We hire survey drones out to quarries, forestry crews and land surveyors. Most of them have no runway, and the multicopters we own come down too soon. I want a fixed-wing drone that takes off and lands vertically and then flies like an aeroplane: 4 kg of camera or scanner for 1.5 hours of cruise, at no more than 25 kg take-off mass, because that's the legal limit for our customers' licences. We'd build 150 a year. Aim for a build cost of about $9,000 each without payload and battery packs.

It has to run on the packs we already own, two in series for 44.4 V. Each is 22.2 V, 33 Ah, 65 x 212 x 95 mm and 2.8 kg. Our payload heads are up to 85 wide, 105 long and 100 mm high, with four M4 screws on 68 x 76 mm round a lens of up to 56 mm that looks straight down. Landing pads are tight, so keep the span under 3.3 m. Taken apart, no piece may be longer than 2.5 m, or it won't go in the vans.

Hire customers are rough. Assume flat landings at 3 g with everything on board, and pull-ups of 2.8 g. It needs lift thrust of at least 1.5 times its weight for gusty days. Landing gear and the ends of the wings get broken, so the depot must be able to swap them with hand tools. And I want a stop switch on the outside that kills all the motors, somewhere a person can reach without putting an arm near a propeller.

---

## What 25 kg and 1.5 hours ask for

- Weight is 25 x 9.81 = 245 N. At 3 g a landing brings 736 N.
- The packs hold 2 x 22.2 x 33 = 1,465 Wh. Cruise at 800 W for 1.5 h takes 1,200 Wh and leaves 265 Wh. Hover at 95 A draws 4.2 kW, so that is under 4 minutes of hover, with no reserve.
- At 24 m/s and 60% drive efficiency, 800 W overcomes 20 N of drag. The lift-to-drag ratio must reach 12.
- A 2.93 m wing, 358 mm chord tapering to 254, has 0.94 m². At 24 m/s it needs a lift coefficient of 245 / (353 x 0.94) = 0.74.

## Choosing how it lifts, and what it is made of

| Choice | Option | At the brief's limits | Result |
|---|---|---|---|
| Lift | Tail-sitter | 10 m/s of wind on the upright wing pushes with about 61 x 0.94 x 1.2 = 69 N | Hard to keep upright on open ground |
| Lift | Tilting front rotors | Saves the 0.75 kg pusher drive, but two pivots carry 110 N each and decide every transition | Too much to inspect between hires |
| Lift | Four fixed rotors and a pusher | 2.4 kg of lift drives idle in cruise | Chosen: nothing tilts |
| Shells | Glass laminate | Lighter, but 20 skins x 150 = 3,000 lay-ups a year | Loses on price |
| Shells | Formed ABS over plywood | Heavier, needs ribs and stringers | Chosen |
| Legs | 6061-T6 strip, 5 mm | 325 MPa against 276 yield | Bends |
| Legs | 7075-T6 strip, 5 mm | 325 MPa against 503 yield | Chosen |

## Two booms carry rotors and tail

Booms 950 mm apart hold rotors at y -568 and 794, so their middle is at y 113. The loaded centre of gravity is estimated at y 108, and the packs slide 40 mm each way to trim it. The 483 mm pusher propeller turns between the booms with 208 mm to each. The stabiliser bridges the fins at z 711, above the propeller's top at 610.

Each boom is a 50 x 70 mm ABS ellipse with four 10 x 1.5 carbon strips. One rotor's 110 N, 646 mm ahead of the front bolt, gives 71 N m. The strips' pairs lie 40 mm apart, so each strip carries about 900 N. Under the wing the shell swells away from the upper strips. Held by glued formers at 85 mm or less, a strip buckles near 2 kN (4π²EI/L², E 130 GPa). Without the two middle formers the free length is 249 mm and it fails near 230 N.

## A wing that comes apart

The centre wing is 1,036 mm long. Each outer panel carries two carbon joiners that slide 240 mm into the centre wing's tubes, and one toggle latch draws it home. At 2.8 g a panel's 195 N acts 410 mm out: 80 N m. The 24.8 x 22 main joiner has a section modulus of 570 mm³, so it sees 140 MPa even if it works alone. Spruce stringers stiffen the 1 mm skins.

Wing and boom bolts clamp aluminium sleeves and bushes, so repeated tightening doesn't crush plywood.

## Legs for a 3 g landing

Two bows stand 395 mm apart. The rear one takes 61%, or 224 N a foot. The foot touches 235 mm outboard of the bolts: 53 N m. The strip there is 50 wide less two 5.5 holes, 39 x 5² / 6 = 162 mm³, which gives 325 MPa. The feet are rolled to R50, ten thicknesses, for 5 / 105 = 4.8% outer strain. The 9 mm plywood leg plates are bonded into two lengthwise frames. The pusher propeller keeps 126 mm above the ground.

## Torque at each axis

| Axis | Needs | Has |
|---|---|---|
| Lift rotor, direct, 22 inch propeller | 1.8 N m in hover at 25 kg, 3.2 at 110 N thrust | 1.8 rated, 3.2 peak; no margin in hover, so winding heat must be measured there |
| Pusher, direct, 19 inch | about 1.0 N m in cruise (680 W at 6,500 rpm) | 2.0 rated, 3.0 peak |
| Aileron | about 0.27 N m at 24 m/s (hinge coefficient 0.3) | 0.65 rated, 1.95 stalled, at neutral |

Elevator and rudder have the same 65 mm chord and are shorter, so they need less. A 20 mm servo arm drives a 26 mm horn. Each motor turns on two ball bearings with a 10 mm shaft.

## Materials and processes at 150 a year

| Pieces | Material | Process, and what it asks |
|---|---|---|
| Pod, hatch, boom, wing and tail skins | ABS, 1.0 to 1.5 mm | Thermoformed, routed; pod and boom halves have 3° of draft on top and belly |
| Control-surface skins | ABS, 0.8 mm | Laser-cut flat |
| Formers, ribs, decks, plates | plywood, 3 to 9 mm | Laser-cut; mostly tabs, slots and notches |
| Nose cap, motor cups, pedestals, knees, fin corners, tips, covers | PA12 | Nylon powder printing; no tools for double curves |
| Bows | aluminium 7075-T6 | Laser-cut along the grain, rolled, edges polished |
| Motor seats, spacers, sleeves, bushes | aluminium 6061-T6 | Turned; seats also milled and drilled, seats and threaded bushes tapped |
| Pusher plate, horns | aluminium 6061-T6 | Laser-cut |
| Stringers; surface noses, hinge and pin blocks | spruce; cedar | Sawn |
| Autopilot pad | foam | Laser-cut |
| Distribution board | FR4 | Circuit board, heavy copper |

Motors, propellers, speed controllers, servos, latches, carbon tube, glass tape and avionics are bought.

## Power and signals

The packs feed a solid-state switch with a 200 A fuse, then a board with a 60 A fuse for each of five 80 A controllers. The controllers' fins stand in the outside air. Power enters wing and booms through connectors that mate as the parts are set together; their plugs float 0.5 mm each way, so bolts and spars carry the load. A regulator supplies servos and avionics, and a small standby pack backs it up. The stop switch's two poles run down one fin each, in the elevator's cable. They close to stop, so a lead that breaks aloft doesn't cut the motors; the crew tries the switch before each flight. Two hoses run from the pitot probe to the airspeed sensor.

## Assembly and service

1. Bond the pod round its frames; fit bows, payload floor, pusher and electronics.
2. Strap in the packs, set the centre wing down and bolt it.
3. Latch the stabiliser between the booms; hang that frame on four M6 bolts.
4. Slide on and latch the outer panels, plug in the packs, test the surfaces and the stop switch, unplug the packs. Fit the propellers, then plug in with the stop switch at stop and close the hatch.

A bow comes off with four M5 bolts. The payload goes in from below on four more.

## Check against the brief

| Target | Verdict |
|---|---|
| 25 kg with 4 kg payload | Missed: the payload leaves 21 kg for aircraft and packs, but with wiring, glue and paint they come to an estimated 21.9 kg, so 25.9 kg in all. Legal with 3.1 kg |
| 1.5 h cruise | To be tested; rests on 800 W for the pusher alone. A payload at its socket's full 2 A takes another 2 x 44.4 x 1.5 = 133 Wh and leaves under 2 minutes of hover, so drag and payload draw have to be worked out before release |
| 44.4 V, existing packs | Met for voltage and size: side by side they take 130 x 212 mm, on a tray 148 wide with 314 free. Current isn't shown: five motors at peak draw 5 x 60 = 300 A; the parts list assumes packs good for 330 A peak, which the buyer must confirm |
| Payload head | Met for 85 x 105 x 100 and a 56 lens: 97 wide at the belly opening, 118 between ledges, 119 high under the payload socket, 64 port, M4 holes on 68 x 76 |
| Span under 3.3 m | Met: 2.93 m |
| Pieces under 2.5 m | Met: a boom with its propellers parked lengthwise is 2.26 m |
| Flat landing at 3 g | To be tested: the bow is 1.5 times under yield, but stress peaks at its bolt holes; they and the glued leg plates need repeated drop tests |
| Pull-up at 2.8 g | To be tested: the joiner's 140 MPa stands against about 570 for woven carbon, skins and stringers need a load test |
| Thrust 1.5 times weight | To be tested: 4 x 110 N at the motors' peak torque gives 440 / 254 = 1.7 at 25.9 kg, for seconds at a time |
| Swaps with hand tools | Met: four M5 bolts and a 3 mm key for a bow, one latch for an outer panel |
| Outside stop switch | Met: it cuts all five motors from the middle of the stabiliser's top, where an arm comes from behind: 390 mm out from the rear discs and 260 above them, so √(390² + 260²) = 470 mm away. On the pod's side an arm reaching in under the boom would pass about 300 mm from the front disc. The plugs have the poles for it: 16 signals at the wing root, five poles at the stabiliser |
| 150 a year | Not shown: the processes suit it and none needs a hard mould, but bonding hours and cradles for three aircraft a week have to be worked out |
| $9,000 | Not costed; formed ABS, laser-cut plywood and bought drives serve it, but parts and labour must be priced before release |

Still open, or a limit in use:

- The ABS shells with their ribs and stringers add to the 0.9 kg of excess mass. At least that much must come off, plus 0.03 kg for the stop switch's leads and what the baffles add, first from the skins; how has to be worked out, and it may cost more. The 2.8 g load test must be of the lighter skins. Above 25 kg, hover also slightly exceeds the lift motors' rated torque.
- A full 3 g on one side's feet would double the bow's stress to 650 MPa and bend it. We must ask the buyer whether it has to survive that; a 6 mm strip would see 650 x 25 / 36 = 451 MPa.
- With both packs out, the balance point comes close to the rear bow. Packs go in before wing and tail, and come out after them or one at a time: with one still in, the balance point is at y (25.9 x 108 + 2.8 x 290) / 23.1 = 156, which is 106 mm ahead of that bow. A label between the battery sockets says so.
- Cooling openings let rain in; this is a dry-weather aircraft. A shower can still catch it aloft, so baffles must keep water off the electronics, and cooling be tested with them. That need is missed: where they stand and how much air they let past has to be worked out.

The model below has neither the baffles nor the lighter skins yet. Both hold up its release; until the excess mass is off, each aircraft must be weighed and its payload held to what keeps take-off at 25 kg, about 3.1 kg by the estimate.

design.py (build123d, millimetres) builds the pieces and their assembly, and ends with product, the parts list, where each made piece names the folder of its shop programs. Its other words: bodies: what moves as one, the first standing still; joins: how the copies of a body hold; joints: a tree, each at 0 in the pose drawn; loops: pins that close a linkage; cables: drawn only; order: each copy with the way it comes from, and how far; show: about six seconds of the product at work; carries: the load of its use; yearly: how many are made in a year; spec: the ratings, loads, sizes and flows of such a product; drives: what moves each axis; tools: tool points with their payload; balances: it walks, flies, swims or balances. Part 1 of 4:

FILE: design.py
"""Twin-boom quadplane of 2930 span, all-electric: four lift rotors, a pusher and six control surfaces.

x runs along the span (+x is the left wing), y aft from the wing's leading edge, z up from the floor.
"""

from bisect import bisect
from collections import namedtuple
from functools import cache
from itertools import accumulate
from math import acos, atan2, cos, degrees, hypot, pi, radians, sin, sqrt, tan

from build123d import *


GLUE, HALF_SEAM = 0.1, 0.075  # bond line, and half of the one between two formed halves
PLAY, SOCKET_PLAY = 0.2, 0.3  # of a tab in its slot, and of a spar or pin in a printed socket
PLY, PLY_WEB, PLY_THICK, PLY_FIREWALL = 3, 4, 6, 9
SKIN, POD_WALL, BOOM_WALL, PRINT_WALL = 1.0, 1.5, 1.2, 1.2
CROWN = tan(radians(3))  # draft on top and belly of the side-pulled halves
M3, M4, M5, M6 = 3.4, 4.5, 5.5, 6.6  # clearance holes
SMALL_PILOT, SMALL_CLEAR, PILOT, CLEAR = 1.6, 2.5, 2.1, 3.2  # for tapping screws of 2.2 and 2.9
SPACER_D, SPACER_H = 14, 16  # stand-off at bows, pusher and payload
# Wing and boom bolts clamp metal only: a sleeve with a pilot, on a flanged bush that is bonded into the plywood
SLEEVE_D, PILOT_D, PILOT_PLAY, WASHER = 20, 10, 0.5, (18, 6.4, 1.6)
BUSH_D, BUSH_FLANGE, BUSH_BOSS, BUSH_SINK = 14, 2, (11.9, 7), 6.5
GUIDE_TUBE = (14, 12)  # leads a hidden bolt and its key
TAPE_T, TAPE_HALF, TAPE_NOSE = 0.3, 12, 8  # glass tape of 25 behind the seams: how far it reaches sideways, and back from a leading edge
TAPE_BED = TAPE_T + 3 * GLUE
FLOAT = 0.5  # a plug that mates unseen gives so far each way, and so carries no load
TNUT_HOLE, TNUT_FLANGE = {3: 4.2, 5: 6.5}, 1.2

# Wing
WING_Z, CHORD, TIP_CHORD, THICK, CAMBER = 428, 358, 254, 0.155, 0.045
SEAM_X, PANEL, PANEL_ROOT, TIP_CAP, SWEEP, DIHEDRAL = 518, 926, 1.8, 22, 13, 1.9
POD_NOTCH, BOOM_NOTCH = (88, 62), (25.5, 48)  # half width and depth, in the leading edge
MAIN_TUBE, REAR_TUBE = (115, 18, 27, 25), (225, 16, 14, 12)  # y, z, outside, bore
SPAR_TUBE = (70, 10, 20, 18)
ENGAGED = 240  # of the joiners on each side of the seam
WIRE_Y, WIRE_Z, ROOT_PLUG_X = 170, 20, 62  # cable way between the tubes, and the two connectors to the pod
STRINGER = (4, 6)  # spruce, which keeps the skins from buckling up to 2.8 g
UPPER_STRINGERS, LOWER_STRINGERS = [(y, 1) for y in (75, 125, 175, 230, 285)], [(y, -1) for y in (45, 105, 165, 225, 285)]  # y at the root, and skin
PANEL_STRINGERS = [(y, 1) for y in (60, 118, 175, 233)] + [(y, -1) for y in (72, 148)]
LATCH_Y = 152
WING_BOLT = (52, 324)  # (x, y), from above
WING_SCREW = (61, 395)  # (x, z) through the main former, reached from the hatch
BOOM_BOLTS = (78, 270)  # y
AILERON_ROOT, AILERON_Z = 321, 7.8

# Control surfaces, from the hinge line: chord, nose, shoulder, back of the nose strip, face of the rear web
FLAP_CHORD, FLAP_NOSE, FLAP_SHOULDER, FLAP_STRIP, FLAP_WEB = 65, 3, 8, 18, -3
FLAP_SKIN, FLAP_GAP = 0.8, 1.5
HORN_R, HORN_T, HORN_TAB, ARM_R, ROD_L, ROD_END = 26, 2, (21, 39), 20, 75, 10
BALL_SEAT, HINGE_D, HINGE_BLOCK = 4.5, 4.8, (16, 12, 12)
SERVO_BACK, SERVO_BAY, SERVO_WINDOW = 10, 44, (57, 23)  # middle of the case behind its shaft; between ribs; opening in the skin
TRAY, TRAY_TAB, SERVO_LEAD, SERVO_GROMMET = 64, 30, (4, -11), 3  # length, level and diameter of the lead's grommet

# Pod: y, half width, belly, top, height of the widest line, fullness below and above, lean of the shoulder
NOSE_Y, NOSE_Z, NOSE_SEAM, POD_END, POD_END_R, NECK_Z = -615, 302, -603, 485, 22, 410
POD = [(NOSE_Y, 0, NOSE_Z, NOSE_Z, NOSE_Z, 2, 2, 0), (NOSE_SEAM, 32, 270, 334, NOSE_Z, 2, 2, 0), (-535, 79, 227, 380, 302, 2.2, 2.2, 0),
       (-450, 102, 211, 413, 303, 2.3, 2.4, 0), (-350, 114, 204, 430, 306, 2.4, 2.6, 0), (-250, 118, 202, 434, 309, 2.4, 2.7, 0),
       (-150, 118, 202, 431, 311, 2.35, 2.9, 2), (-80, 117, 202, 431, 312, 2.3, 3.6, 9), (-35, 116, 202, 436, 312, 2.3, 5.5, 22),
       (0, 115, 202, 447, 312, 2.3, 9, 28), (30, 114, 202, 460, 312, 2.3, 12, 27), (62, 114, 202, 468, 312, 2.3, 13, 27),
       (110, 113, 202, 471, 312, 2.3, 13, 26), (280, 108, 202, 441, 312, 2.5, 9, 22), (360, 98, 226, 432, 328, 2.7, 6, 15),
       (430, 85, 272, 432, 352, 3, 3.8, 6), (POD_END + 5, 75, 300, 432, 368, 3.2, 3.2, 0)]
HATCH_FRONT, HATCH_REAR, HATCH_Z, HATCH_RISE, HATCH_LEAN = -531, -85, 333, 5, 22  # lower front corner at (HATCH_FRONT, HATCH_Z)
HATCH_CORNERS, HATCH_GAP, HATCH_LATCH_Y = (10.5, 40), 1, -170
SADDLE_R = 10.5
INTAKE = (-545, 7)  # y and depth of the cooling inlet under the nose
PAYLOAD_Y, PAYLOAD_BAY, PAYLOAD_SILL, CAMERA_PORT = 148, 168, 213, 64  # the opening in the belly: middle, length, level of its edge
LID_Y, LID_Z, LID, LID_OPENING, LID_SCREW, LID_T = 410, 368, (96, 74), (84, 42), 29, 1.6  # of the pusher's controller, on the right side

FORMERS = (-450, -270, -76, POD_NOTCH[1] - 3.2, 300, 362)
FIREWALL_Y, FRAME_X, FLOOR_Z, HALVING_Z, TRAY_Z, SHELF_Z = 461.5, 56, 250, 238, 352, 326
PLATE_Z = WING_Z - SPACER_H  # top of the plates that the wing's sleeves stand on
BATTERY, BATTERY_Y, STRAPS = (65, 212, 95), -290, (-345, -235)  # the packs slide 40 each way to trim; they go in before the wing and come out after it, or one at a time, as they hold the nose down
PUSHER_Z, PUSHER_BOLT, PUSHER_PLATE = 368, 35, 4
BOARD, BOARD_HOLES, BOARD_Y, BOARD_LIFT = (130, 70, 2), (120, 60), 257, 6
OUTLETS, OUTLET_Y, OUTLET_PITCH, INLET, SENSE, PAYLOAD_OUTLET = (-54, -30, 0, 30, 54), 14, 7.2, (10, -20), (-30, -29), (30, -29)  # on the board
INLET_HOLE, OUTLET_HOLE = 6.2, 4.5
PAYLOAD_Z, PAYLOAD_FLOOR, PAYLOAD_BOLT, PAYLOAD_SCREW, PAYLOAD_LEDGE = 229, (94, 152), (30, 68), (34, 38), (18, 14)  # top of the floor; the ledges' width and tab
PAYLOAD_SOCKET, PAYLOAD_SOCKET_D, PAYLOAD_SOCKET_H = (37, 203), 14, 8
HOOPS, NOSE_SHELF_Z, COAMING = (-430, -250, -125), 292, 11
BATTERY_SOCKET, SOCKET_BODY, SOCKET_FLANGE, SOCKET_SCREW, SOCKET_POLE = (33.5, 400), (32, 15, 14), 4, 13, 7.5
FUSE, FUSE_X, FUSE_Z = (14, 12, 30), -BATTERY_SOCKET[0] - SOCKET_POLE, 350

BOW_Y, BOW_TOP, BOW_T, BOW_WIDTH, BOW_BOLT = (-133, 262), 201, 5, (50, 34), (30, 12)
BOW_FLAT, BOW_R, BOW_TURN = 90, 110, 78
FOOT_R, FOOT_TURN, FOOT_TIP = 10 * BOW_T, 85, 8  # the hard strip wants a wide radius at the feet

# Booms, rows as for the pod
BOOM_X, BOOM_Z, BOOM_A, BOOM_B, BOOM_FRONT, BOOM_REAR = 475, 374, 25, 35, -495, 1030
BOOM = [(y, BOOM_A, BOOM_Z - BOOM_B, top, BOOM_Z, 2, n, 0) for y, top, n in (
    (BOOM_FRONT - 10, 409, 2), (-130, 409, 2), (-80, 412, 2.2), (-35, 426, 3), (0, 444, 4.5), (48, 461, 6), (110, 466, 6),
    (290, 440, 5), (360, 428, 4), (410, 415, 2.7), (480, 409, 2), (BOOM_REAR + 10, 409, 2))]
STRIP, STRIP_AT, SPIGOT = (10, 1.5), 52, 24  # carbon strips, degrees from the top
ESC_Y, ESC_BAY, ESC_OPENING, ESC_LEVEL, ESC_SCREW = (-365, 635), 150, 130, -25, 57
ESC, ESC_FINS, ESC_LEADS = (28, 74, 10), (24, 58, 11), 26  # case, field of fins, and the leads from its middle
# Where the shell swells away from the upper strips, formers hold them at 85 or less
BOOM_FORMERS, PYLON_FORMERS, STRIP_FORMERS = (-120, -37, 378, 460, 781, 813, 920), (BOOM_NOTCH[1] - 1.9, 295), (128, 212)
ROTOR_Y, SEAT_TOP = (-568, 794), (413, 421.5)
SEAT_D, SEAT_T, SEAT_SKIRT, SEAT_BORE, MOTOR_PCD, SLOT_R, SLOT_W, SLOT_ARC = 88, 3.5, 9, 15, 35, 32, 6, 42
SKIRTS = ((80, 72), (52, 44))  # outside and bore, front and rear
PEDESTAL_D, SEAT_SCREW_DROP = 60, 5.5
LEAD_SLEEVE, LEAD_DROP, LEAD_SLOT = (13, 46, 5), 56.7, (17, 10)  # a motor's leads: width, reach and height of their sleeve; where they go down, and through what
CUP = [(-43.4, 2, 29, 42, 36, 2, 2, 0), (-39, 19, 13, 46, 36, 2, 2, 0), (-28, 33, -5, 50, 36, 2, 2, 0), (-14, 41, -19, 50, 35, 2, 2, 0), (0, 43.2, -27, 50, 33, 2, 2, 0),
       (16, 40, -32, 47, 26, 2, 2, 0), (32, 33, -34.5, 40, 14, 2, 2, 0), (48, 27, -35, 35.5, 4, 2, 2, 0), (64, 25, -35, 35, 0, 2, 2, 0), (80, 25, -35, 35, 0, 2, 2, 0)]  # the boom's nose, about the motor's axis

# Tail
TAIL_CHORD, TAIL_THICK, STAB_X, STAB_Y, STAB_Z = 225, 0.12, 357, 1188, 711
FIN_ROOT, FIN_L, FIN_CANT, FIN_SWEEP, CORNER_HANDLE = (458, 1124, 470), 230, 17, 13, 11
TAIL_TUBE, TAIL_PIN, TAIL_WIRE = (40, 14, 12), (138, 5), (57, 9)  # y and diameters
SOCKET_DEPTH, TAIL_SERVO_Z, STAB_LATCH_Y = 15, -8, 110
STAB_PLAY, STAB_PIN_L, PIN_BLOCK, SEAM_PLUG_D = 0.1, 40, (24, 16), 11  # the stabiliser's spar and pins in their reamed sockets

# Motors: diameter, height, circle and size of the propeller's screws
Motor = namedtuple("Motor", "d height pcd screw")
LIFT_MOTOR, PUSHER_MOTOR = Motor(80, 40, 23, 3), Motor(82, 52, 29, 4)
LIFT_PROP, PUSHER_PROP = (559, 188, 8), (483, 254, 20)  # 22 x 7.4 and 19 x 10 inch: diameter, pitch, hub
CLAMP_T = 3
LIFT_TORQUE, PUSHER_TORQUE = (1.8, 3.2, 6200), (2, 3, 7000)  # N m rated and peak at 60 A, rpm
SERVO_TORQUE = (0.5, 1.5, 520)  # N m rated and stalled, degrees a second

LOW = (Align.CENTER, Align.CENTER, Align.MIN)
HIGH = (Align.CENTER, Align.CENTER, Align.MAX)
SIDES = (1, -1)  # left, right


# ---------------------------------------------------------------- curves and sections

def spread(a, b, count):
    return [a + (b - a) * k / (count - 1) for k in range(count)]


def curve(points):
    return Edge.make_spline([Vector(p) for p in points], parameters=list(range(len(points))))


def loop(*runs):
    """A closed wire. A list is a smooth curve, anything else a corner; straight lines join them."""
    ends = [(Vector(r[0]), Vector(r[-1])) if isinstance(r, list) else (Vector(r), Vector(r)) for r in runs]
    edges = []
    for run, (_, a), (b, _) in zip(runs, ends, ends[1:] + ends[:1]):
        if isinstance(run, list):
            edges.append(curve(run))
        if (a - b).length > 1e-6:
            edges.append(Edge.make_line(a, b))
    return Wire(edges)


def outline(*runs):
    face = Face(loop(*runs))
    return face if face.normal_at().Z > 0 else -face


def rect(x0, x1, y0, y1, radius=0.0):
    face = outline((x0, y0), (x1, y0), (x1, y1), (x0, y1))
    return face.fillet_2d(radius, face.vertices()) if radius else face


def about(x, y, wide, high, radius=0.0):
    return rect(x - wide / 2, x + wide / 2, y - high / 2, y + high / 2, radius)


def disc(x, y, d):
    return Face(Wire.make_circle(d / 2, Plane((x, y, 0))))


def flipped(points):
    return [(-x, y) for x, y in reversed(points)]


def between(points, value, key=0):
    """The other coordinate of a polyline where coordinate key first has this value."""
    for a, b in zip(points, points[1:]):
        if min(a[key], b[key]) <= value <= max(a[key], b[key]) and a[key] != b[key]:
            return a[1 - key] + (b[1 - key] - a[1 - key]) * (value - a[key]) / (b[key] - a[key])
    raise ValueError(f"{value} lies outside the curve")


def faired(rows, at, scale=lambda v: v):
    """The row at a station, on curves that pass through the given rows and never overshoot them."""
    keys = [scale(r[0]) for r in rows]
    k = min(max(bisect(keys, scale(at)) - 1, 0), len(rows) - 2)
    h = keys[k + 1] - keys[k]
    t = (scale(at) - keys[k]) / h

    def slope(i, c):
        p, q = ((rows[j + 1][c] - rows[j][c]) / (keys[j + 1] - keys[j]) for j in (max(i - 1, 0), min(i, len(rows) - 2)))
        return 2 * p * q / (p + q) if p * q > 0 else 0

    return [(1 + 2 * t) * (1 - t) ** 2 * rows[k][c] + t * (1 - t) ** 2 * h * slope(k, c)
            + t * t * (3 - 2 * t) * rows[k + 1][c] + t * t * (t - 1) * h * slope(k + 1, c) for c in range(1, len(rows[0]))]


def pod_row(y):
    a, belly, top, *rest = faired(POD, y, lambda v: sqrt(v - NOSE_Y))
    edge = POD_END_R - sqrt(POD_END_R ** 2 - max(y - (POD_END - 17), 0) ** 2)
    return a - edge, belly + edge, top - edge, *rest


def boom_row(y):
    return faired(BOOM, y)


def cup_row(y):
    return faired(CUP, y, lambda v: sqrt(v + SEAT_D / 2))


@cache
def hull(row, y):
    """The outside of a pod or boom half, finely, from the belly to the top: (x, z)."""
    a, belly, top, mid, n_low, n_top, lean = row(y)
    points = []
    for k in range(-80, 81):
        turn, high, n = abs(k) * pi / 160, *((top - mid, n_top) if k > 0 else (belly - mid, n_low))
        reach = (cos(turn) ** n + sin(turn) ** n) ** (-1 / n)
        rise = reach * sin(turn)
        neck = min(max(rise * high / (NECK_Z - mid), 0), 1)
        x = (a - lean * neck * neck * (3 - 2 * neck)) * reach * cos(turn)
        points.append((x, mid + rise * (high - CROWN * x * abs(rise) * (1 if k > 0 else -1))))
    return points


@cache
def contour(row, y, inset=0.0, thick=0.0, count=0):
    """That half section, inset square to the surface. thick: of a plate that must fit there. count: so many points, closer in the corners."""
    here, fore, aft = (hull(row, y + d) for d in (0, -0.25, 0.25))
    points, weights, last = [], [], None
    for k, (x, z) in enumerate(here):
        (x0, z0), (x1, z1) = here[max(k - 1, 0)], here[min(k + 1, len(here) - 1)]
        way = atan2(z1 - z0, x1 - x0)
        nx, nz = sin(way), -cos(way)
        slope = 2 * ((aft[k][0] - fore[k][0]) * nx + (aft[k][1] - fore[k][1]) * nz)
        depth = inset * hypot(1, slope) + abs(slope) * thick / 2
        points.append((x - depth * nx + HALF_SEAM if 0 < k < len(here) - 1 else HALF_SEAM, z - depth * nz))
        weights.append(hypot(x - here[k - 1][0], z - here[k - 1][1]) + 0.25 * row(y)[0] * abs(way - last) if k else 0)
        last = way
    if not count:
        return points
    run = list(accumulate(weights))
    return [tuple(between([(s, p[c]) for s, p in zip(run, points)], min(at, run[-1])) for c in (0, 1)) for at in spread(0, run[-1], count)]


def ring(row, y, inset, thick=0.0, count=21, z0=0.0):
    """The whole section, as two curves from belly to top and back."""
    side = [(x, z - z0) for x, z in contour(row, y, inset, thick, count)]
    side = [(0, side[0][1]), *side[1:-1], (0, side[-1][1])]
    return side, flipped(side)


def half_shell(row, stations, count, wall, front, rear, outside=0.0):
    """The left half of pod or boom, open at both ends, between the insets outside and wall."""
    side = lambda y, inset: [(x, y, z) for x, z in contour(row, y, inset, 0, count)]
    return cut_to(Solid.make_loft([loop(side(y, outside), side(y, wall)[::-1]) for y in stations]), front, rear)


def cut_to(solid, front, rear):
    with BuildPart() as shell:
        add(solid)
        split(bisect_by=Plane.XZ.offset(-front), keep=Keep.BOTTOM)
        split(bisect_by=Plane.XZ.offset(-rear), keep=Keep.TOP)
    return shell.part


def crown(row, y, end, inset, half, thick=0.0):
    """The section across the seam, along the top (end 1) or the belly (-1), to half on each side: (x, z)."""
    side = contour(row, y, inset, thick)[::-end]
    run = [(x, between(side, max(x, HALF_SEAM))) for x in spread(0, half, 5)]
    return flipped(run[1:]) + run


def band(shell, end, front, rear, outside, inside, half):
    """A strip along that seam, between two insets."""
    row, stations, *_ = shell
    across = lambda y, inset: [(x, y, z) for x, z in crown(row, y, end, inset, half)]
    wide = [y for y in stations if row(y)[0] > half + 10]
    return cut_to(Solid.make_loft([loop(across(y, outside), across(y, inside)[::-1]) for y in wide]), front, rear)


def tape_bed(shell, y, end, z0=0.0):
    """What a former gives up to the tape."""
    row, _, _, wall, *_ = shell
    run = [(x, z - z0) for x, z in crown(row, y, end, wall + TAPE_BED, TAPE_HALF + 0.5, PLY)]
    return outline(run, *((x, run[4][1] + 3 * end) for x, _ in (run[-1], run[0])))


def graded(start, end, *steps):
    """Stations whose spacing changes gently through the given (y, step) pairs."""
    out = [start]
    while out[-1] < end:
        out.append(out[-1] + between(steps, max(min(out[-1], steps[-1][0]), steps[0][0])))
    over = (end - start) / (out[-1] - start)
    return [start + (y - start) * over for y in out]


POD_STATIONS = graded(NOSE_SEAM - 3, POD_END + 3, (-607, 4), (-480, 42), (-220, 48), (-60, 20), (60, 20), (200, 42), (380, 30), (470, 5), (490, 2.5))
BOOM_STATIONS = graded(BOOM_FRONT - 4, BOOM_REAR + 4, (-500, 40), (-260, 40), (-90, 20), (50, 20), (200, 35), (400, 26), (620, 45), (1030, 45))
POD_SHELL = (pod_row, POD_STATIONS, 27, POD_WALL, NOSE_SEAM, POD_END)
BOOM_SHELL = (boom_row, BOOM_STATIONS, 17, BOOM_WALL, BOOM_FRONT, BOOM_REAR)


def foil(chord, thick, camber, side, wall=0.0, start=0.0, end=None, count=21):
    """A NACA four-digit section under the skin, from the nose aft: (y, z). side: 1 upper, -1 lower. wall: so far outside it."""
    inner = chord - 2 * SKIN

    def at(u):
        mean = camber * (1 - ((u - 0.4) / (0.4 if u < 0.4 else 0.6)) ** 2)
        half = 5 * thick * (0.2969 * sqrt(u) - 0.126 * u - 0.3516 * u ** 2 + 0.2843 * u ** 3 - 0.1036 * u ** 4)
        return SKIN + u * inner, (mean + side * half) * inner + side * HALF_SEAM

    first, last = (acos(1 - 2 * min(max((y - SKIN) / inner, 0), 1)) for y in (start, end or chord))
    points = []
    for turn in spread(first, last, count):
        u = (1 - cos(turn)) / 2
        (y, z), (y0, z0), (y1, z1) = at(u), at(max(u - 1e-7, 0)), at(min(u + 1e-7, 1))
        way = atan2(z1 - z0, y1 - y0) if u else side * pi / 2
        points.append((y - side * wall * sin(way), z + side * wall * cos(way)))
    return points


def wing_foil(x, side, wall=0.0, start=0.0, end=None, count=21):
    """The wing's section x outboard of the seam."""
    nose, chord = SWEEP * x / PANEL, CHORD + (TIP_CHORD - CHORD) * x / PANEL
    return [(y + nose, z) for y, z in foil(chord, THICK, CAMBER, side, wall, start - nose, end and end - nose, count)]


def root_foil(x, *args, **words):
    return wing_foil(0, *args, **words)


def tail_foil(x, side, wall=0.0, start=0.0, end=None, count=21):
    return foil(TAIL_CHORD, TAIL_THICK, 0, side, wall, start, end, count)


def height(section, x, y, side, wall=0.0):
    return between(section(x, side, wall, count=90), y)


def round_nose(section, x, depth, reach):
    """Round the leading edge from the lower skin to the upper one, depth inside them: (y, z)."""
    upper, lower = (section(x, side, -depth, end=section(x, 1)[0][0] + reach, count=5) for side in SIDES)
    return [*lower[:0:-1], (upper[0][0], 0), *upper[1:]]


def stringer_seat(x, y, side):
    """In a rib's plane, x outboard of the seam: the stringer that starts at y, its own y pointing out through the skin."""
    y += (SWEEP + y * (TIP_CHORD / CHORD - 1)) * x / PANEL
    z0, z1 = (height(wing_foil, x, y + d, side, -GLUE) for d in (-2, 2))
    return Pos(y, (z0 + z1) / 2) * Rot(0, 0, degrees(atan2(z1 - z0, 4)) + 90 - 90 * side)


def skin_wire(section, x, side):
    outer, inner = ([(x, y, z) for y, z in section(x, side, wall)] for wall in (SKIN, 0))
    return loop(outer, (x, inner[-1][1] + SKIN, inner[-1][2]), inner[::-1])


def skin(section, x0, x1, side):
    return Solid.make_loft([skin_wire(section, x, side) for x in (x0, x1)], ruled=True)


def hinge_y(x):
    """The aileron's hinge line on the outer panel."""
    return CHORD + (SWEEP + TIP_CHORD - CHORD) * x / PANEL - FLAP_CHORD


def in_frame(part, place):
    """A piece that was drawn where it stands, in a frame of its own."""
    with BuildPart() as own:
        add(part.moved(place.inverse()))
    return own.part


def mirrored(place, flip="z"):
    """The same place on the right side, for a piece that is symmetric along its own axis flip."""
    plane = Plane(place)
    origin, x, z = (Vector(-v.X, v.Y, v.Z) for v in (plane.origin, plane.x_dir, plane.z_dir))
    return Plane(origin, x * (-1 if flip == "x" else 1), z * (-1 if flip == "z" else 1)).location


def point(place, *xyz):
    return (place * Pos(*xyz)).position


# Frames of the left side. On panel, stabiliser and fin, x runs along the span, y aft, and the servo faces -z.
RIB = Plane.YZ.location
FORMER = Plane.XZ.location
WING_AT = Pos(0, 0, WING_Z)
PANEL_AT = Pos(SEAM_X, 0, WING_Z) * Rot(0, -DIHEDRAL, 0)
STAB_AT = Pos(0, STAB_Y, STAB_Z)
FIN_AT = Pos(FIN_ROOT) * Rot(0, 90 - FIN_CANT, 0) * Rot(0, 0, -FIN_SWEEP) * Pos(-FIN_L / 2, 0, 0)
CORNER_AT = Pos(STAB_X, STAB_Y, STAB_Z) * Rot(-6, 50, 0)  # the fin corner lies flat in its own frame
HATCH_AT = Pos(0, HATCH_FRONT, HATCH_Z) * Rot(HATCH_RISE, 0, 0)
TAIL_HINGE = TAIL_CHORD - FLAP_CHORD
SKEW = degrees(atan2(hinge_y(0) - hinge_y(PANEL), PANEL))
AILERON_X = (AILERON_ROOT + PANEL) / 2
AILERON_AT = Pos(AILERON_X, hinge_y(AILERON_X), AILERON_Z) * Rot(0, 0, -SKEW)

# length, half thickness at the shoulder, hinges from the middle, ribs, slope at neutral, droop as drawn, throw each way
Flap = namedtuple("Flap", "length half hinges ribs slope droop throw")
AILERON = Flap(606, 10.2, (-275, -90, 90, 275), (-301, -150, 150, 301), 7, 25, 25)
ELEVATOR = Flap(STAB_X - 2 * FLAP_GAP, 8, (-140, -50, 50, 140), (-175, 175), 0, 20, 20)
RUDDER = Flap(FIN_L - 2 * FLAP_GAP, 8, (-90, 90), (-111.5, 111.5), 0, 0, 25)
HORN_X = ARM_R - BALL_SEAT - HORN_T / 2
CHEEKS = [HORN_X + s * (HORN_T + PLY + GLUE) / 2 for s in SIDES]  # the ribs on both sides of a horn
WING_SERVO = (AILERON_X - 7, hinge_y(AILERON_X) - ROD_L - 5, 0)  # shaft on the panel, at the lugs
TAIL_SERVO_Y = TAIL_HINGE - ROD_L


# ---------------------------------------------------------------- shells

def window(sketch_face, *corners):
    """A face with the corners nearest to the given (point, radius) pairs rounded."""
    for at, radius in corners:
        sketch_face = sketch_face.fillet_2d(radius, [sketch_face.vertices().sort_by_distance((*at, 0))[0]])
    return sketch_face


def hatch_level(y):
    return HATCH_Z + (y - HATCH_FRONT) * tan(radians(HATCH_RISE))


def hatch_window(inset=0.0):
    """The hatch seen from the side: (y, z)."""
    front, rear, tall = HATCH_FRONT + inset, HATCH_REAR - inset, 150
    a, b = (front, hatch_level(front) + inset), (rear, hatch_level(rear) + inset)
    face = outline(a, b, (rear, HATCH_Z + tall), (front - tall * tan(radians(HATCH_LEAN)), HATCH_Z + tall))
    return window(face, (a, HATCH_CORNERS[0]), (b, HATCH_CORNERS[1]))


def saddle_window(front, radius, drop=0.0):
    """What is cut from a pod or boom half for the wing to lie in: (y, z)."""
    rear, top, ease = CHORD + 2.5, WING_Z + 75, 0.45
    under = [(y, WING_Z + z - ease - drop) for y, z in root_foil(0, -1, SKIN, front + radius, CHORD - 12, 12)]
    a, b = (front, under[0][1]), (rear, under[-1][1])
    return window(outline(a, under, b, (rear, top), (front, top)), (a, radius - 0.2), (b, radius - 0.2))


def belly_window(inset=0.0):
    return rect(PAYLOAD_Y - PAYLOAD_BAY / 2 + inset, PAYLOAD_Y + PAYLOAD_BAY / 2 - inset, PAYLOAD_SILL - 45, PAYLOAD_SILL - inset, SADDLE_R - inset)


def pod_windows(side):
    """Hatch, saddle, payload opening and air inlet; on the right also the controller's opening. The air leaves at the saddle's round end and through the firewall."""
    y, depth = INTAKE
    top = pod_row(y)[1] + depth
    return [hatch_window(), saddle_window(POD_NOTCH[1] - 0.2, SADDLE_R) + disc(CHORD + 1 - SADDLE_R, WING_Z + 1.5, 2 * SADDLE_R),
            belly_window(), rect(y - 12, y + 12, top - 60, top, SADDLE_R)] + [about(LID_Y, LID_Z, *LID_OPENING, SADDLE_R)] * (side < 0)


def on_pod(y, z):
    """The plane that touches the pod's left side there: x up along the surface, z outward."""
    at, up, aft = (Vector(between(contour(pod_row, v), w, 1), v, w) for v, w in ((y, z), (y, z + 2), (y + 2, z)))
    return Plane(at, up - at, (aft - at).cross(up - at)).location


LEVER_X, KEEPER_X, LATCH_SCREWS = -25, 14, (-2.8, 2.8)  # a latch's screws, across the seam and along it
HATCH_LATCH = [on_pod(HATCH_LATCH_Y, hatch_level(HATCH_LATCH_Y) + z) for z in (-25, 12)]  # lever, keeper
LID_AT, LID_PADS = on_pod(LID_Y, LID_Z), [on_pod(LID_Y, LID_Z + s * LID_SCREW) for s in SIDES]
BOW_BOLTS = [(sx * BOW_BOLT[0], y + sy * BOW_BOLT[1]) for y in BOW_Y for sx in SIDES for sy in SIDES]
PAYLOAD_BOLTS = [(sx * PAYLOAD_BOLT[0], PAYLOAD_Y + sy * PAYLOAD_BOLT[1]) for sy in SIDES for sx in SIDES]


def pod_holes(side):
    """(place, diameter) of the holes in a pod half, as on the left."""
    holes = [(HATCH_LATCH[0] * Pos(0, y, 0), SMALL_CLEAR) for y in LATCH_SCREWS]
    holes += [(Pos(x, y, between(contour(pod_row, y), x)) * Rot(180, 0, 0), SPACER_D + 0.5) for x, y in BOW_BOLTS if x > 0]
    return holes + latch_holes(*LID_PADS) * (side < 0)


def hatch_holes():
    return [(HATCH_LATCH[1] * Pos(0, y, 0), SMALL_CLEAR) for y in LATCH_SCREWS]


def drills(holes, reach=5):
    return [Solid.make_cylinder(d / 2, 2 * reach, Plane(at * Rot(0, 0, 40)).offset(-reach)) for at, d in holes]


@cache
def pod_half(side):
    with BuildPart() as half:
        add(half_shell(*POD_SHELL))
        with BuildSketch(Plane.YZ.offset(-5)):
            add(pod_windows(side))
        extrude(amount=140, mode=Mode.SUBTRACT)
        add(drills(pod_holes(side)), mode=Mode.SUBTRACT)
        if side < 0:
            mirror(about=Plane.YZ, mode=Mode.REPLACE)
    return half.part


def make_pod_left():
    return pod_half(1)


def make_pod_right():
    return pod_half(-1)


@cache
def make_hatch_left():
    """Cut from a moulding off the pod's own tool; it lies with its lower edge along y."""
    with BuildPart() as moulding:
        add(half_shell(*POD_SHELL))
        with BuildSketch(Plane.YZ.offset(-5)):
            add(hatch_window(HATCH_GAP))
        extrude(amount=140, mode=Mode.INTERSECT)
        add(drills(hatch_holes()), mode=Mode.SUBTRACT)
    return in_frame(moulding.part, HATCH_AT)


def other_hand(part):
    with BuildPart() as other:
        add(part.mirror(Plane.YZ))
    return other.part


def make_hatch_right():
    return other_hand(make_hatch_left())


PITOT_D, NOSE_SPIGOT = 8, 12


def make_nose_cap():
    """Axis z, pointing forward; it closes the two pod halves and holds the pitot probe."""
    radius = lambda y: pod_row(y)[0]
    dome = [(radius(y), NOSE_SEAM - y) for y in (NOSE_Y + s * s for s in spread(0.5, sqrt(NOSE_SEAM - NOSE_Y - GLUE), 7))]
    inner = radius(NOSE_SEAM) - 4
    with BuildPart() as cap:
        with BuildSketch(Plane.XZ):
            add(outline(dome, (inner, GLUE), (inner, -NOSE_SPIGOT + 1), (inner - 1, -NOSE_SPIGOT), (inner - 2, -NOSE_SPIGOT), (inner - 2, 1),
                        (8, 10), (8, -NOSE_SPIGOT), (PITOT_D / 2 + GLUE, -NOSE_SPIGOT), (PITOT_D / 2 + GLUE, dome[0][1])))
        revolve(axis=Axis.Z)
    return cap.part


def boom_windows():
    """Saddle, two controller openings, two ways for a hex key and the rear motor's lead hole: (y, z)."""
    belly, top, lead, wide = BOOM_Z - BOOM_B, BOOM_Z + BOOM_B, ROTOR_Y[1] - LEAD_DROP, LEAD_SLOT[1] / 2 + PLAY
    return [saddle_window(BOOM_NOTCH[1] - 0.2, 3.5),
            *(rect(y - ESC_OPENING / 2, y + ESC_OPENING / 2, belly - 12, BOOM_Z + ESC_LEVEL, 3.2) for y in ESC_Y),
            *(rect(y - 8, y + 8, belly - 12, belly + 3.4, 3.2) for y in BOOM_BOLTS),
            rect(lead - wide, lead + wide, top - 4.2, top + 25, 3.2)]


@cache
def make_boom_left():
    with BuildPart() as half:
        add(half_shell(*BOOM_SHELL))
        with BuildSketch(Plane.YZ.offset(-5)):
            add(boom_windows())
        extrude(amount=40, mode=Mode.SUBTRACT)
    return half.part


def make_boom_right():
    return other_hand(make_boom_left())


def trimmed(section, x0, x1, side, windows=(), holes=(), end=None):
    """A formed skin, less what router and drill take."""
    with BuildPart() as part:
        add(skin(section, x0, x1, side))
        if end:
            split(bisect_by=Plane.XZ.offset(-end), keep=Keep.TOP)
        if windows:
            with BuildSketch():
                add(list(windows))
            extrude(amount=60, both=True, mode=Mode.SUBTRACT)
        if holes:
            add(drills(holes), mode=Mode.SUBTRACT)
    return part.part


def on_foil(section, x, y):
    """The plane that touches an upper skin there."""
    z0, z1 = (height(section, x, y + d, 1, SKIN) for d in (-2, 2))
    return Pos(x, y, (z0 + z1) / 2) * Rot(degrees(atan2(z1 - z0, 4)), 0, 0)


WING_LATCH = on_foil(root_foil, SEAM_X + LEVER_X, LATCH_Y), on_foil(wing_foil, KEEPER_X + 1.5, LATCH_Y)
STAB_LATCH = on_foil(tail_foil, STAB_X + LEVER_X, STAB_LATCH_Y)
STOP_AT, STOP_HOLE = on_foil(tail_foil, 0, 75) * Rot(0, 0, 90), 6.2  # in the middle of the stabiliser's top, far from every propeller
CONNECTOR = (21, 84)  # opening for a connector to pod or boom


def latch_holes(*places):
    return [(at * Pos(0, y, 0), SMALL_CLEAR) for at in places for y in LATCH_SCREWS]


def centre_windows(side):
    """Notches for the tongues of pod and booms; underneath also the connectors' openings."""
    deeper = 1.5 if side > 0 else SADDLE_R
    cuts = [rect(x - half, x + half, -20, depth + deeper, 4.2) for x, (half, depth) in ((0, POD_NOTCH), (BOOM_X, BOOM_NOTCH), (-BOOM_X, BOOM_NOTCH))]
    if side < 0:
        cuts += [about(s * x, WIRE_Y, *CONNECTOR, 4.2) for x in (ROOT_PLUG_X, BOOM_X) for s in SIDES]
    return cuts


def centre_holes(side):
    bolts = [(s * WING_BOLT[0], WING_BOLT[1]) for s in SIDES] + [(s * BOOM_X, y) for s in SIDES for y in BOOM_BOLTS] * (side < 0)
    holes = [(Pos(x, y, height(root_foil, 0, y, side, SKIN)) * Rot(90 - 90 * side, 0, 0), 14.5 if side > 0 else SLEEVE_D + 1) for x, y in bolts]
    return holes + latch_holes(WING_LATCH[0], mirrored(WING_LATCH[0], "x")) * (side > 0)


def make_centre_upper_skin():
    return trimmed(root_foil, -SEAM_X + 1, SEAM_X - 1, 1, centre_windows(1), centre_holes(1))


def make_centre_lower_skin():
    return trimmed(root_foil, -SEAM_X + 1, SEAM_X - 1, -1, centre_windows(-1), centre_holes(-1))


def servo_window(x, y):
    long, wide = SERVO_WINDOW
    return rect(x - wide / 2, x + wide / 2, y + SERVO_BACK - long / 2, y + SERVO_BACK + long / 2, 3.2)


def panel_windows(side):
    root = -AILERON.length / 2 - FLAP_GAP
    bay = rect(root, AILERON.length, 0, 120, 4.2).moved(Pos(0, 0, -AILERON_Z) * AILERON_AT)
    return [bay] + [servo_window(*WING_SERVO[:2])] * (side < 0)


@cache
def make_panel_upper_skin_left():
    return trimmed(wing_foil, PANEL_ROOT, PANEL, 1, panel_windows(1), latch_holes(WING_LATCH[1]))


@cache
def make_panel_lower_skin_left():
    return trimmed(wing_foil, PANEL_ROOT, PANEL, -1, panel_windows(-1))


def make_panel_upper_skin_right():
    return other_hand(make_panel_upper_skin_left())


def make_panel_lower_skin_right():
    return other_hand(make_panel_lower_skin_left())


def stab_windows():
    return [servo_window(s * STAB_X / 2, TAIL_SERVO_Y) for s in SIDES]


def stab_holes():
    return latch_holes(STAB_LATCH, mirrored(STAB_LATCH, "x")) + [(STOP_AT, STOP_HOLE)]


def make_stabiliser_upper_skin():
    return trimmed(tail_foil, -STAB_X + 0.5, STAB_X - 0.5, 1, holes=stab_holes(), end=TAIL_HINGE)


def make_stabiliser_lower_skin():
    return trimmed(tail_foil, -STAB_X + 0.5, STAB_X - 0.5, -1, stab_windows(), end=TAIL_HINGE)


def make_fin_outer_skin():
    return trimmed(tail_foil, -FIN_L / 2 + GLUE, FIN_L / 2 - GLUE, 1, end=TAIL_HINGE)


def make_fin_inner_skin():
    return trimmed(tail_foil, -FIN_L / 2 + GLUE, FIN_L / 2 - GLUE, -1, [servo_window(0, TAIL_SERVO_Y)], end=TAIL_HINGE)


# ---------------------------------------------------------------- behind the shells

def seam_tape(shell, end, front, rear, holes=()):
    wall = shell[3] + GLUE
    with BuildPart() as tape:
        add(band(shell, end, front, rear, wall, wall + TAPE_T, TAPE_HALF))
        if holes:
            with BuildSketch():
                add(list(holes))
            extrude(amount=2 * WING_Z, mode=Mode.SUBTRACT)
    return tape.part


def make_pod_front_tape():
    return seam_tape(POD_SHELL, -1, INTAKE[0] + 20, FORMERS[3] - 4)


def make_pod_rear_tape():
    return seam_tape(POD_SHELL, -1, PAYLOAD_Y + PAYLOAD_BAY / 2 + 2, FIREWALL_Y - 6)


def make_pod_neck_tape():
    return seam_tape(POD_SHELL, 1, FORMERS[2] + 2, FORMERS[3] - 4)


def make_pod_tail_tape():
    return seam_tape(POD_SHELL, 1, FORMERS[5] + 2, FIREWALL_Y - 6)


def make_boom_front_tape():
    return seam_tape(BOOM_SHELL, 1, BOOM_FRONT + SPIGOT + 1, PYLON_FORMERS[0] - 2)


def make_boom_rear_tape():
    return seam_tape(BOOM_SHELL, 1, CHORD + 4, BOOM_REAR - SPIGOT - 1, [lead_slot(ROTOR_Y[1] - LEAD_DROP, GLUE)])


def make_boom_belly_tape():
    return seam_tape(BOOM_SHELL, -1, ESC_Y[0] + ESC_OPENING / 2 + 1, ESC_Y[1] - ESC_OPENING / 2 - 1, [disc(0, y, GUIDE_TUBE[0] + GLUE) for y in BOOM_BOLTS])


def make_boom_tail_tape():
    return seam_tape(BOOM_SHELL, -1, ESC_Y[1] + ESC_OPENING / 2 + 1, BOOM_REAR - SPIGOT - 1)


def lead_slot(y, play=0.0):
    wide, long = (size + 2 * play for size in LEAD_SLOT)
    return about(0, y, wide, long, long / 2 - 0.1)


def nose_tape(section, x0, x1):
    across = lambda x, depth: [(x, y, z) for y, z in round_nose(section, x, depth, TAPE_NOSE)]
    with BuildPart() as tape:
        add(Solid.make_loft([loop(across(x, GLUE), across(x, GLUE + TAPE_T)[::-1]) for x in (x0, x1)], ruled=True))
    return tape.part


POD_RIB_X, MID_RIBS, BOOM_RIB_X = POD_NOTCH[0] + PLAY + PLY / 2, (209, 328), BOOM_NOTCH[0] + PLAY + PLY / 2
CENTRE_BAY = (POD_RIB_X + PLY / 2 + PLAY, BOOM_X - BOOM_RIB_X - PLY / 2 - PLAY)  # between pod rib and boom rib
PANEL_BAY = (PLY_THICK + 2, PANEL - PLY - 1)  # between root rib and tip rib


def make_centre_tape():
    half = (CENTRE_BAY[1] - CENTRE_BAY[0]) / 2
    return nose_tape(root_foil, -half, half)


def make_panel_tape_left():
    return nose_tape(wing_foil, *PANEL_BAY)


def make_panel_tape_right():
    return other_hand(make_panel_tape_left())


def make_stabiliser_tape():
    return nose_tape(tail_foil, PLY + 1 - STAB_X, STAB_X - PLY - 1)


def make_fin_tape():
    return nose_tape(tail_foil, PLY + 1 - FIN_L / 2, FIN_L / 2 - PLY - 1)


STRINGER_L = {"Upper": 2 * CENTRE_BAY[1], "Lower": CENTRE_BAY[1] - CENTRE_BAY[0], "Panel": PANEL_BAY[1] - PANEL_BAY[0]}


def stringer(kind):
    """Along x; z = 0 is the face that is bonded to the skin."""
    with BuildPart() as strip:
        Box(STRINGER_L[kind], *STRINGER, align=HIGH)
    return strip.part


def make_upper_stringer():
    return stringer("Upper")


def make_lower_stringer():
    return stringer("Lower")


def make_panel_stringer():
    return stringer("Panel")


def make_hinge_block():
    """Behind a web, it takes the barbs of a hinge point."""
    with BuildPart() as block:
        Box(*HINGE_BLOCK)
        Hole(HINGE_D / 2)
    return block.part


def pin_block_section():
    ys = [TAIL_PIN[0] + s * PIN_BLOCK[1] / 2 for s in (-1, 1)]
    return [(y, round(height(tail_foil, 0, y, side, -GLUE), 1)) for y, side in zip(ys + ys[::-1], (-1, -1, 1, 1))]


def make_pin_block():
    """It fills the stabiliser from skin to skin behind an end rib, and holds the pin."""
    with BuildPart() as block:
        with BuildSketch(Plane.YZ):
            Polygon(*pin_block_section(), align=None)
            with Locations((TAIL_PIN[0], 0)):
                Circle((TAIL_PIN[1] + GLUE) / 2, mode=Mode.SUBTRACT)
        extrude(amount=PIN_BLOCK[0] / 2, both=True)
    return block.part


# ---------------------------------------------------------------- printed ends

def tail_ring(inset=0.0):
    """The upper side of the tail's section, from nose to tail, inset from the outside."""
    side = tail_foil(0, 1, SKIN - inset, count=17)
    if inset:
        end = TAIL_CHORD - 11 * inset
        side[13:] = [(end - back, height(tail_foil, 0, end - back, 1, SKIN - inset) * part) for back, part in ((7, 0.95), (3, 0.8), (0.8, 0.45), (0, 0))]
    else:
        side[-2:] = [(side[-2][0], side[-2][1] - 0.3), (TAIL_CHORD, 0)]
    return [(side[0][0], 0), *side[1:]]


def fan(section, count):
    """A solid through sections that section(f, side) gives as points from nose to tail."""
    return Solid.make_loft([loop(section(f, 1), section(f, -1)[::-1]) for f in spread(0, 1, count)])


def strip_places():
    """The four carbon strips in a boom's section (x, z about its middle), each lying against the wall."""
    a, b, turn = BOOM_A - BOOM_WALL - 1.25, BOOM_B - BOOM_WALL - 1.25 - CROWN * 8, radians(STRIP_AT)
    return [Pos(sx * a * sin(turn), sz * b * cos(turn)) * Rot(0, 0, -sx * sz * degrees(atan2(b * sin(turn), a * cos(turn)))) for sx in SIDES for sz in SIDES]


def boom_ring(inset, y=BOOM_FRONT, thick=0.0):
    """A boom's whole section about its middle."""
    return outline(*ring(boom_row, y, inset, thick, 17, BOOM_Z))


def spigot(length):
    """Along z: it fits inside a boom's end, and takes the ends of the strips."""
    with BuildPart() as plug:
        with BuildSketch():
            add(boom_ring(BOOM_WALL + GLUE))
            add(boom_ring(BOOM_WALL + 3.4), mode=Mode.SUBTRACT)
        extrude(amount=length)
        with BuildSketch(Plane.XY.offset(1)):
            add(strip_notches())
        extrude(amount=length, mode=Mode.SUBTRACT)
    return plug.part


def strip_notches(shut_above=False):
    """Notches for the strips, open toward the wall."""
    notches = []
    for at in strip_places():
        out = 1 if point(at, 0, 1, 0).length > at.position.length else -1
        wide, deep = (STRIP[0] + PLAY) / 2, STRIP[1] / 2 + GLUE
        reach = deep + 0.6 if shut_above and at.position.Y > 0 else 3
        notches.append(outline(*(point(at, x, out * y, 0) for x, y in ((-wide, -deep), (wide, -deep), (wide, reach), (-wide, reach)))))
    return notches


def knee_section(inset):
    sides = tail_ring(inset)
    up = point(FIN_AT, 0, 0, 0) - point(FIN_AT, 1, 0, 0)

    def section(f, side):
        points = []
        for k, (y, z) in enumerate(sides):
            turn = pi * k / (len(sides) - 1)
            u = (1 - cos(turn)) / 2
            a = Vector(BOOM_X + side * (BOOM_A - inset) * sin(turn), BOOM_REAR + GLUE + 2 * inset, BOOM_Z + (BOOM_B - inset) * cos(turn))
            d = point(FIN_AT, FIN_L / 2 + 1.2 * inset, y, side * z)
            b, c = a + Vector(0, 72 + 108 * u - 2 * inset, 0), d - up * (54 - 22 * u - 1.2 * inset)
            points.append(a * (1 - f) ** 3 + b * 3 * f * (1 - f) ** 2 + c * 3 * f * f * (1 - f) + d * f ** 3)
        return points

    return section


STAB_SOCKETS = (TAIL_TUBE[:2], (TAIL_PIN[0], TAIL_PIN[1] + STAB_PLAY))  # y and diameter

def tail_sockets(place, stabiliser=False):
    """Bosses and holes in a face that meets a fin or the stabiliser; place has x pointing into the piece. The stabiliser's are reamed, and its plug has a boss too."""
    along = lambda y, d, start, length: Solid.make_cylinder(d / 2, length, Plane(place * Pos(start, y, 0) * Rot(0, 90, 0)))
    boss = lambda y, d, length: Solid.make_box(length, d + 3, 60, Plane(place * Pos(-1, y - d / 2 - 1.5, -30)))
    sockets = [(TAIL_TUBE[0], TAIL_TUBE[1]), TAIL_PIN]
    bosses = [boss(y, d, SOCKET_DEPTH + 3) for y, d in sockets] + [boss(TAIL_WIRE[0], SEAM_PLUG_D + 3, 10)] * stabiliser
    holes = [along(y, d, -1, SOCKET_DEPTH + 3.5) for y, d in STAB_SOCKETS] if stabiliser else [along(y, d + SOCKET_PLAY, -1, SOCKET_DEPTH + 1.5) for y, d in sockets]
    holes += [Solid.make_cone(d / 2 + 1.6, d / 2 - 0.4, 2, Plane(place * Pos(-1, y, 0) * Rot(0, 90, 0))) for y, d in sockets]
    return bosses, holes + [along(TAIL_WIRE[0], SEAM_PLUG_D, -1, 11) if stabiliser else along(*TAIL_WIRE, -1, 8), along(95, 8, -1, 8)]


@cache
def make_knee_left():
    """Sweeps the boom's end up into the fin."""
    bosses, holes = tail_sockets(FIN_AT * Pos(FIN_L / 2, 0, 0))
    with BuildPart() as knee:
        add(fan(knee_section(0), 11))
        add(fan(knee_section(PRINT_WALL + GLUE), 11).cut(*bosses), mode=Mode.SUBTRACT)
        add(spigot(SPIGOT + 1).moved(Pos(BOOM_X, BOOM_REAR + 1.1, BOOM_Z) * FORMER))
        with BuildSketch(Plane(Pos(BOOM_X, BOOM_REAR + 10, BOOM_Z) * FORMER)):
            add(boom_ring(BOOM_WALL + 4.6))
        extrude(amount=12, mode=Mode.SUBTRACT)
        add(holes, mode=Mode.SUBTRACT)
    return knee.part


def make_knee_right():
    return other_hand(make_knee_left())


def corner_section(inset):
    sides, bend = tail_ring(inset), radians(90 - FIN_CANT)
    up = Vector(-cos(bend), 0, sin(bend))

    def section(f, side):
        points = []
        for y, z in sides:
            start, end = point(FIN_AT, -FIN_L / 2, y, 0), point(STAB_AT, STAB_X, y, 0)
            apex = start + up * ((end.Z - start.Z) / up.Z)
            b, c = apex - up * CORNER_HANDLE, apex - Vector(CORNER_HANDLE, 0, 0)
            mid = start * (1 - f) ** 3 + b * 3 * f * (1 - f) ** 2 + c * 3 * f * f * (1 - f) + end * f ** 3
            way = (b - start) * (1 - f) ** 2 + (c - b) * 2 * f * (1 - f) + (end - c) * f * f
            mid = Vector(mid.X, start.Y + (end.Y - start.Y) * (f + 0.6 * f * (1 - f)), mid.Z)
            points.append(mid + Vector(way.Z, 0, -way.X).normalized() * side * z)
        return points

    return section


STAB_KEEPER = STAB_LATCH * Pos(KEEPER_X - LEVER_X, 0, 0)


@cache
def make_fin_corner_left():
    """Turns the fin's top into the stabiliser's seam."""
    fin_bosses, fin_holes = tail_sockets(FIN_AT * Pos(-FIN_L / 2, 0, 0) * Rot(0, 180, 0))
    stab_bosses, stab_holes = tail_sockets(STAB_AT * Pos(STAB_X, 0, 0), True)
    keeper = STAB_AT * STAB_KEEPER
    with BuildPart() as corner:
        add(fan(corner_section(0), 9))
        room = fan(corner_section(PRINT_WALL), 9).split(Plane(FIN_AT * Pos(-FIN_L / 2 - 2, 0, 0) * Rot(0, -90, 0))).split(Plane.YZ.offset(STAB_X + 2))
        add(room.cut(*fin_bosses, *stab_bosses), mode=Mode.SUBTRACT)
        with Locations(keeper):
            Box(11, 13, 8, align=HIGH)
            with Locations([(0, y) for y in LATCH_SCREWS]):
                Hole(SMALL_PILOT / 2, 9)
        add(fin_holes + stab_holes, mode=Mode.SUBTRACT)
    return in_frame(corner.part, CORNER_AT)


def make_fin_corner_right():
    return other_hand(make_fin_corner_left())


@cache
def make_wing_tip_left():
    end = hinge_y(PANEL) - 1

    def section(x, inset, shrink=1.0, nose=0.0, tail=0.0):
        upper, lower = (wing_foil(PANEL, side, SKIN - inset, end=end, count=15) for side in SIDES)
        y0, y1 = upper[0][0], upper[-1][0]
        middle = [((y + v) / 2, (z + w) / 2) for (y, z), (v, w) in zip(upper, lower)]
        squeezed = lambda y: y0 + nose + (y - y0) * (1 - (nose + tail) / (y1 - y0))
        top, bottom = ([(x, squeezed(y), faired(middle, squeezed(v))[0] + (z - w) * shrink) for (y, z), (v, w) in zip(side, middle)] for side in (upper, lower))
        top[0] = bottom[0] = (x, top[0][1], (top[0][2] + bottom[0][2]) / 2)
        return loop(top, bottom[::-1])

    with BuildPart() as tip:
        add(Solid.make_loft([section(GLUE + TIP_CAP * sin(t), 0, max(cos(t), 0.1), 112 * (1 - cos(t)), 48 * (1 - cos(t))) for t in spread(0, 1.45, 8)]))
        add(Solid.make_loft([section(-0.5 + (TIP_CAP - 1.5) * sin(t), 2, max(cos(t), 0.1), 112 * (1 - cos(t)), 3 + 48 * (1 - cos(t))) for t in spread(0, 1.3, 7)]), mode=Mode.SUBTRACT)
        with BuildSketch(Plane.YZ.offset(-8)):
            with Locations(SPAR_TUBE[:2]):
                Circle(SPAR_TUBE[3] / 2 - GLUE)
                Circle(SPAR_TUBE[3] / 2 - 2, mode=Mode.SUBTRACT)
        extrude(amount=14)
        with BuildSketch(Plane.YZ.offset(GLUE)):
            with Locations(SPAR_TUBE[:2]):
                Rectangle(20, 34)
                Circle(SPAR_TUBE[3] / 2 - 2, mode=Mode.SUBTRACT)
        extrude(amount=2)
    return tip.part


def make_wing_tip_right():
    return other_hand(make_wing_tip_left())


CUP_TOP, GROMMET = SEAT_TOP[0] - SEAT_T - BOOM_Z, (26, 15, 1)  # the flange of a grommet for the motor's leads
SEAT_SCREWS, SPOT_FACE = (range(45, 360, 90), range(0, 360, 60)), 0.4  # degrees, front and rear


def make_motor_cup():
    """The boom's nose; origin on the motor's axis, at the height of the boom's middle."""
    r, seam, band = SEAT_D / 2, BOOM_FRONT - ROTOR_Y[0] - GLUE, CUP_TOP - SEAT_SKIRT - 1

    def spoon(inset, first, last):
        stations = [s * s - r for s in spread(sqrt(first + r), sqrt(last + r), 13)]
        return Solid.make_loft([loop(*([(x, y, z) for x, z in side] for side in ring(cup_row, y, inset, 0, 13))) for y in stations])

    with BuildPart() as cup:
        add(spoon(0, -42.5, seam))
        split(bisect_by=Plane.XY.offset(CUP_TOP - 0.4), keep=Keep.BOTTOM)
        add(spoon(PRINT_WALL + 0.2, -34, seam - 2).split(Plane.XY.offset(band - 1), Keep.BOTTOM), mode=Mode.SUBTRACT)
        with BuildSketch(Plane.XZ):
            Polygon((r - 7, band - 4), (r, band + 2.5), (r, CUP_TOP), (r - 7, CUP_TOP), align=None)
        revolve(axis=Axis.Z)
        with BuildSketch(Plane.XZ):
            bore = SKIRTS[0][0] / 2 + PLAY
            Polygon((0, band - 5), (bore - 5, band - 5), (bore - 3, band), (bore, band), (bore, CUP_TOP - 0.5), (bore + 1.5, CUP_TOP + 1), (0, CUP_TOP + 1), align=None)
        revolve(axis=Axis.Z, mode=Mode.SUBTRACT)
        with Locations(Pos(0, seam - 1, 0) * Rot(-90, 0, 0)):
            add(spigot(SPIGOT + 1))
        with BuildSketch(Plane.XZ.offset(-seam - 1)):
            add(boom_ring(BOOM_WALL + 4.6))
        extrude(amount=seam - 15, mode=Mode.SUBTRACT)
        with Locations([Rot(0, 0, a) * Pos(r, 0, CUP_TOP - SEAT_SCREW_DROP) * Rot(0, 90, 0) for a in SEAT_SCREWS[0]]):
            CounterBoreHole(M3 / 2, 3.1, SPOT_FACE, 6)
        with BuildSketch(Plane.XY.offset(BOOM_B + 5)):
            add(lead_slot(LEAD_DROP, GLUE))
        extrude(amount=-20, mode=Mode.SUBTRACT)
        with BuildSketch(Plane.XZ.offset(-LEAD_DROP)):
            add(about(0, BOOM_B, GROMMET[0] + 1, 20))
            add(boom_ring(0), mode=Mode.SUBTRACT)
        extrude(amount=GROMMET[1] / 2 + 0.5, both=True, mode=Mode.SUBTRACT)
    return cup.part


PEDESTAL_TOP = SEAT_TOP[1] - SEAT_T - BOOM_Z


def make_pedestal():
    """The rear seat's neck, astride the boom; origin as for the cup."""
    r, bore = PEDESTAL_D / 2, SKIRTS[1][0] / 2 + PLAY
    floor = PEDESTAL_TOP - SEAT_SKIRT - 0.5
    with BuildPart() as pedestal:
        with BuildSketch(Plane.XZ):
            Polygon((0, 8), (r - 6, 8), (r, floor - 2), (r, PEDESTAL_TOP), (bore + 0.5, PEDESTAL_TOP), (bore, PEDESTAL_TOP - 0.5), (bore, floor), (0, floor), align=None)
        revolve(axis=Axis.Z)
        with BuildSketch(Plane.XZ):
            add(boom_ring(-GLUE))
        extrude(amount=r + 1, both=True, mode=Mode.SUBTRACT)
        with Locations((0, 0, floor + 1)):
            Box(18, 2 * bore - 5, 6, align=HIGH, mode=Mode.SUBTRACT)
        with Locations((0, 0, 15)):
            Box(2 * r + 2, 2 * r + 2, 10, align=HIGH, mode=Mode.SUBTRACT)
        with Locations([Rot(0, 0, a) * Pos(r, 0, PEDESTAL_TOP - SEAT_SCREW_DROP) * Rot(0, 90, 0) for a in SEAT_SCREWS[1]]):
            CounterBoreHole(M3 / 2, 3.1, SPOT_FACE, 6)
    return pedestal.part


LID_SEAT = -0.3


def make_controller_lid():
    """It lies on the pod's right side, and holds the pusher's controller with its fins in the slipstream"""
    with BuildPart() as lid:
        add(half_shell(*POD_SHELL[:3], -GLUE, LID_Y - LID[0], POD_END, -GLUE - LID_T))
        with BuildSketch(Plane.YZ):
            add(about(LID_Y, LID_Z, *LID, 12))
        extrude(amount=140, mode=Mode.INTERSECT)
        with BuildSketch(Plane(LID_AT).offset(LID_SEAT)):
            RectangleRounded(ESC[0] + 6, ESC[1] + 6, 6)
        extrude(amount=2.4)
        with Locations(LID_AT * Pos(0, 0, LID_SEAT)):
            Box(ESC[0] + 2 * PLAY, ESC[1] + 2 * PLAY, 5, align=HIGH, mode=Mode.SUBTRACT)
            Box(ESC_FINS[0] + 1, ESC_FINS[1] + 1, 10, mode=Mode.SUBTRACT)
        with BuildSketch(*(Plane(at).offset(0.5) for at in LID_PADS)):
            RectangleRounded(6, 12, 2.5)
        extrude(amount=1.5)
        add(drills(latch_holes(*LID_PADS)), mode=Mode.SUBTRACT)
        mirror(about=Plane.YZ, mode=Mode.REPLACE)
    return lid.part


def make_belly_cover():
    """It fairs the payload's opening; the camera looks out through its collar"""
    half, floor = PAYLOAD_FLOOR[0] / 2 + 1.5, PAYLOAD_Z - PLY_THICK
    front, rear = (PAYLOAD_Y + s * PAYLOAD_BAY / 2 for s in (-1, 1))
    with BuildPart() as collars:
        with BuildSketch(Plane.XY.offset(floor - PLAY)):
            add(disc(0, PAYLOAD_Y, CAMERA_PORT + 2 * PRINT_WALL))
            add([disc(x, y, SPACER_D + 3) for x, y in PAYLOAD_BOLTS])
        extrude(amount=-25)
        add(band(POD_SHELL, -1, front, rear, -12, 0.7, half + 2), mode=Mode.SUBTRACT)
    with BuildPart() as cover:
        add(band(POD_SHELL, -1, front, rear, 0, PRINT_WALL, half + 2))
        with BuildSketch():
            add(about(0, PAYLOAD_Y, 2 * half, PAYLOAD_BAY - 1.2, 23))
        extrude(amount=floor, mode=Mode.INTERSECT)
        add(collars.part)
        with BuildSketch():
            add(disc(0, PAYLOAD_Y, CAMERA_PORT))
            add([disc(x, y, SPACER_D + PLAY) for x, y in PAYLOAD_BOLTS])
        extrude(amount=floor, mode=Mode.SUBTRACT)
    return cover.part


def seat_slot(wide):
    return SlotArc(Edge.make_circle(SLOT_R, start_angle=-SLOT_ARC / 2, end_angle=SLOT_ARC / 2), wide, mode=Mode.PRIVATE)


def seat(kind):
    """Its top face is z = 0. The motor's base has 4 x M4 on a circle of 35."""
    outside, bore = SKIRTS[kind]
    with BuildPart() as disc:
        Cylinder(SEAT_D / 2, SEAT_T, align=HIGH)
        Cylinder(outside / 2, SEAT_T + SEAT_SKIRT, align=HIGH)
        chamfer(disc.edges().group_by(Axis.Z)[0] + disc.edges().group_by(Axis.Z)[-1], 0.5)
        with Locations((0, 0, -SEAT_T)):
            Cylinder(bore / 2, SEAT_SKIRT, align=HIGH, mode=Mode.SUBTRACT)
        Hole(SEAT_BORE / 2)
        with PolarLocations(MOTOR_PCD / 2, 4, 45):
            Hole(M4 / 2)
        with BuildSketch():
            add([seat_slot(SLOT_W).rotate(Axis.Z, a) for a in range(0, 360, 90)])
        extrude(amount=-SEAT_T, mode=Mode.SUBTRACT)
        with Locations([Rot(0, 0, a) * Pos(outside / 2, 0, -SEAT_T - SEAT_SCREW_DROP) * Rot(0, 90, 0) for a in SEAT_SCREWS[kind]]):
            Hole(1.5, 6)
    return disc.part


def make_front_seat():
    return seat(0)


def make_rear_seat():
    return seat(1)
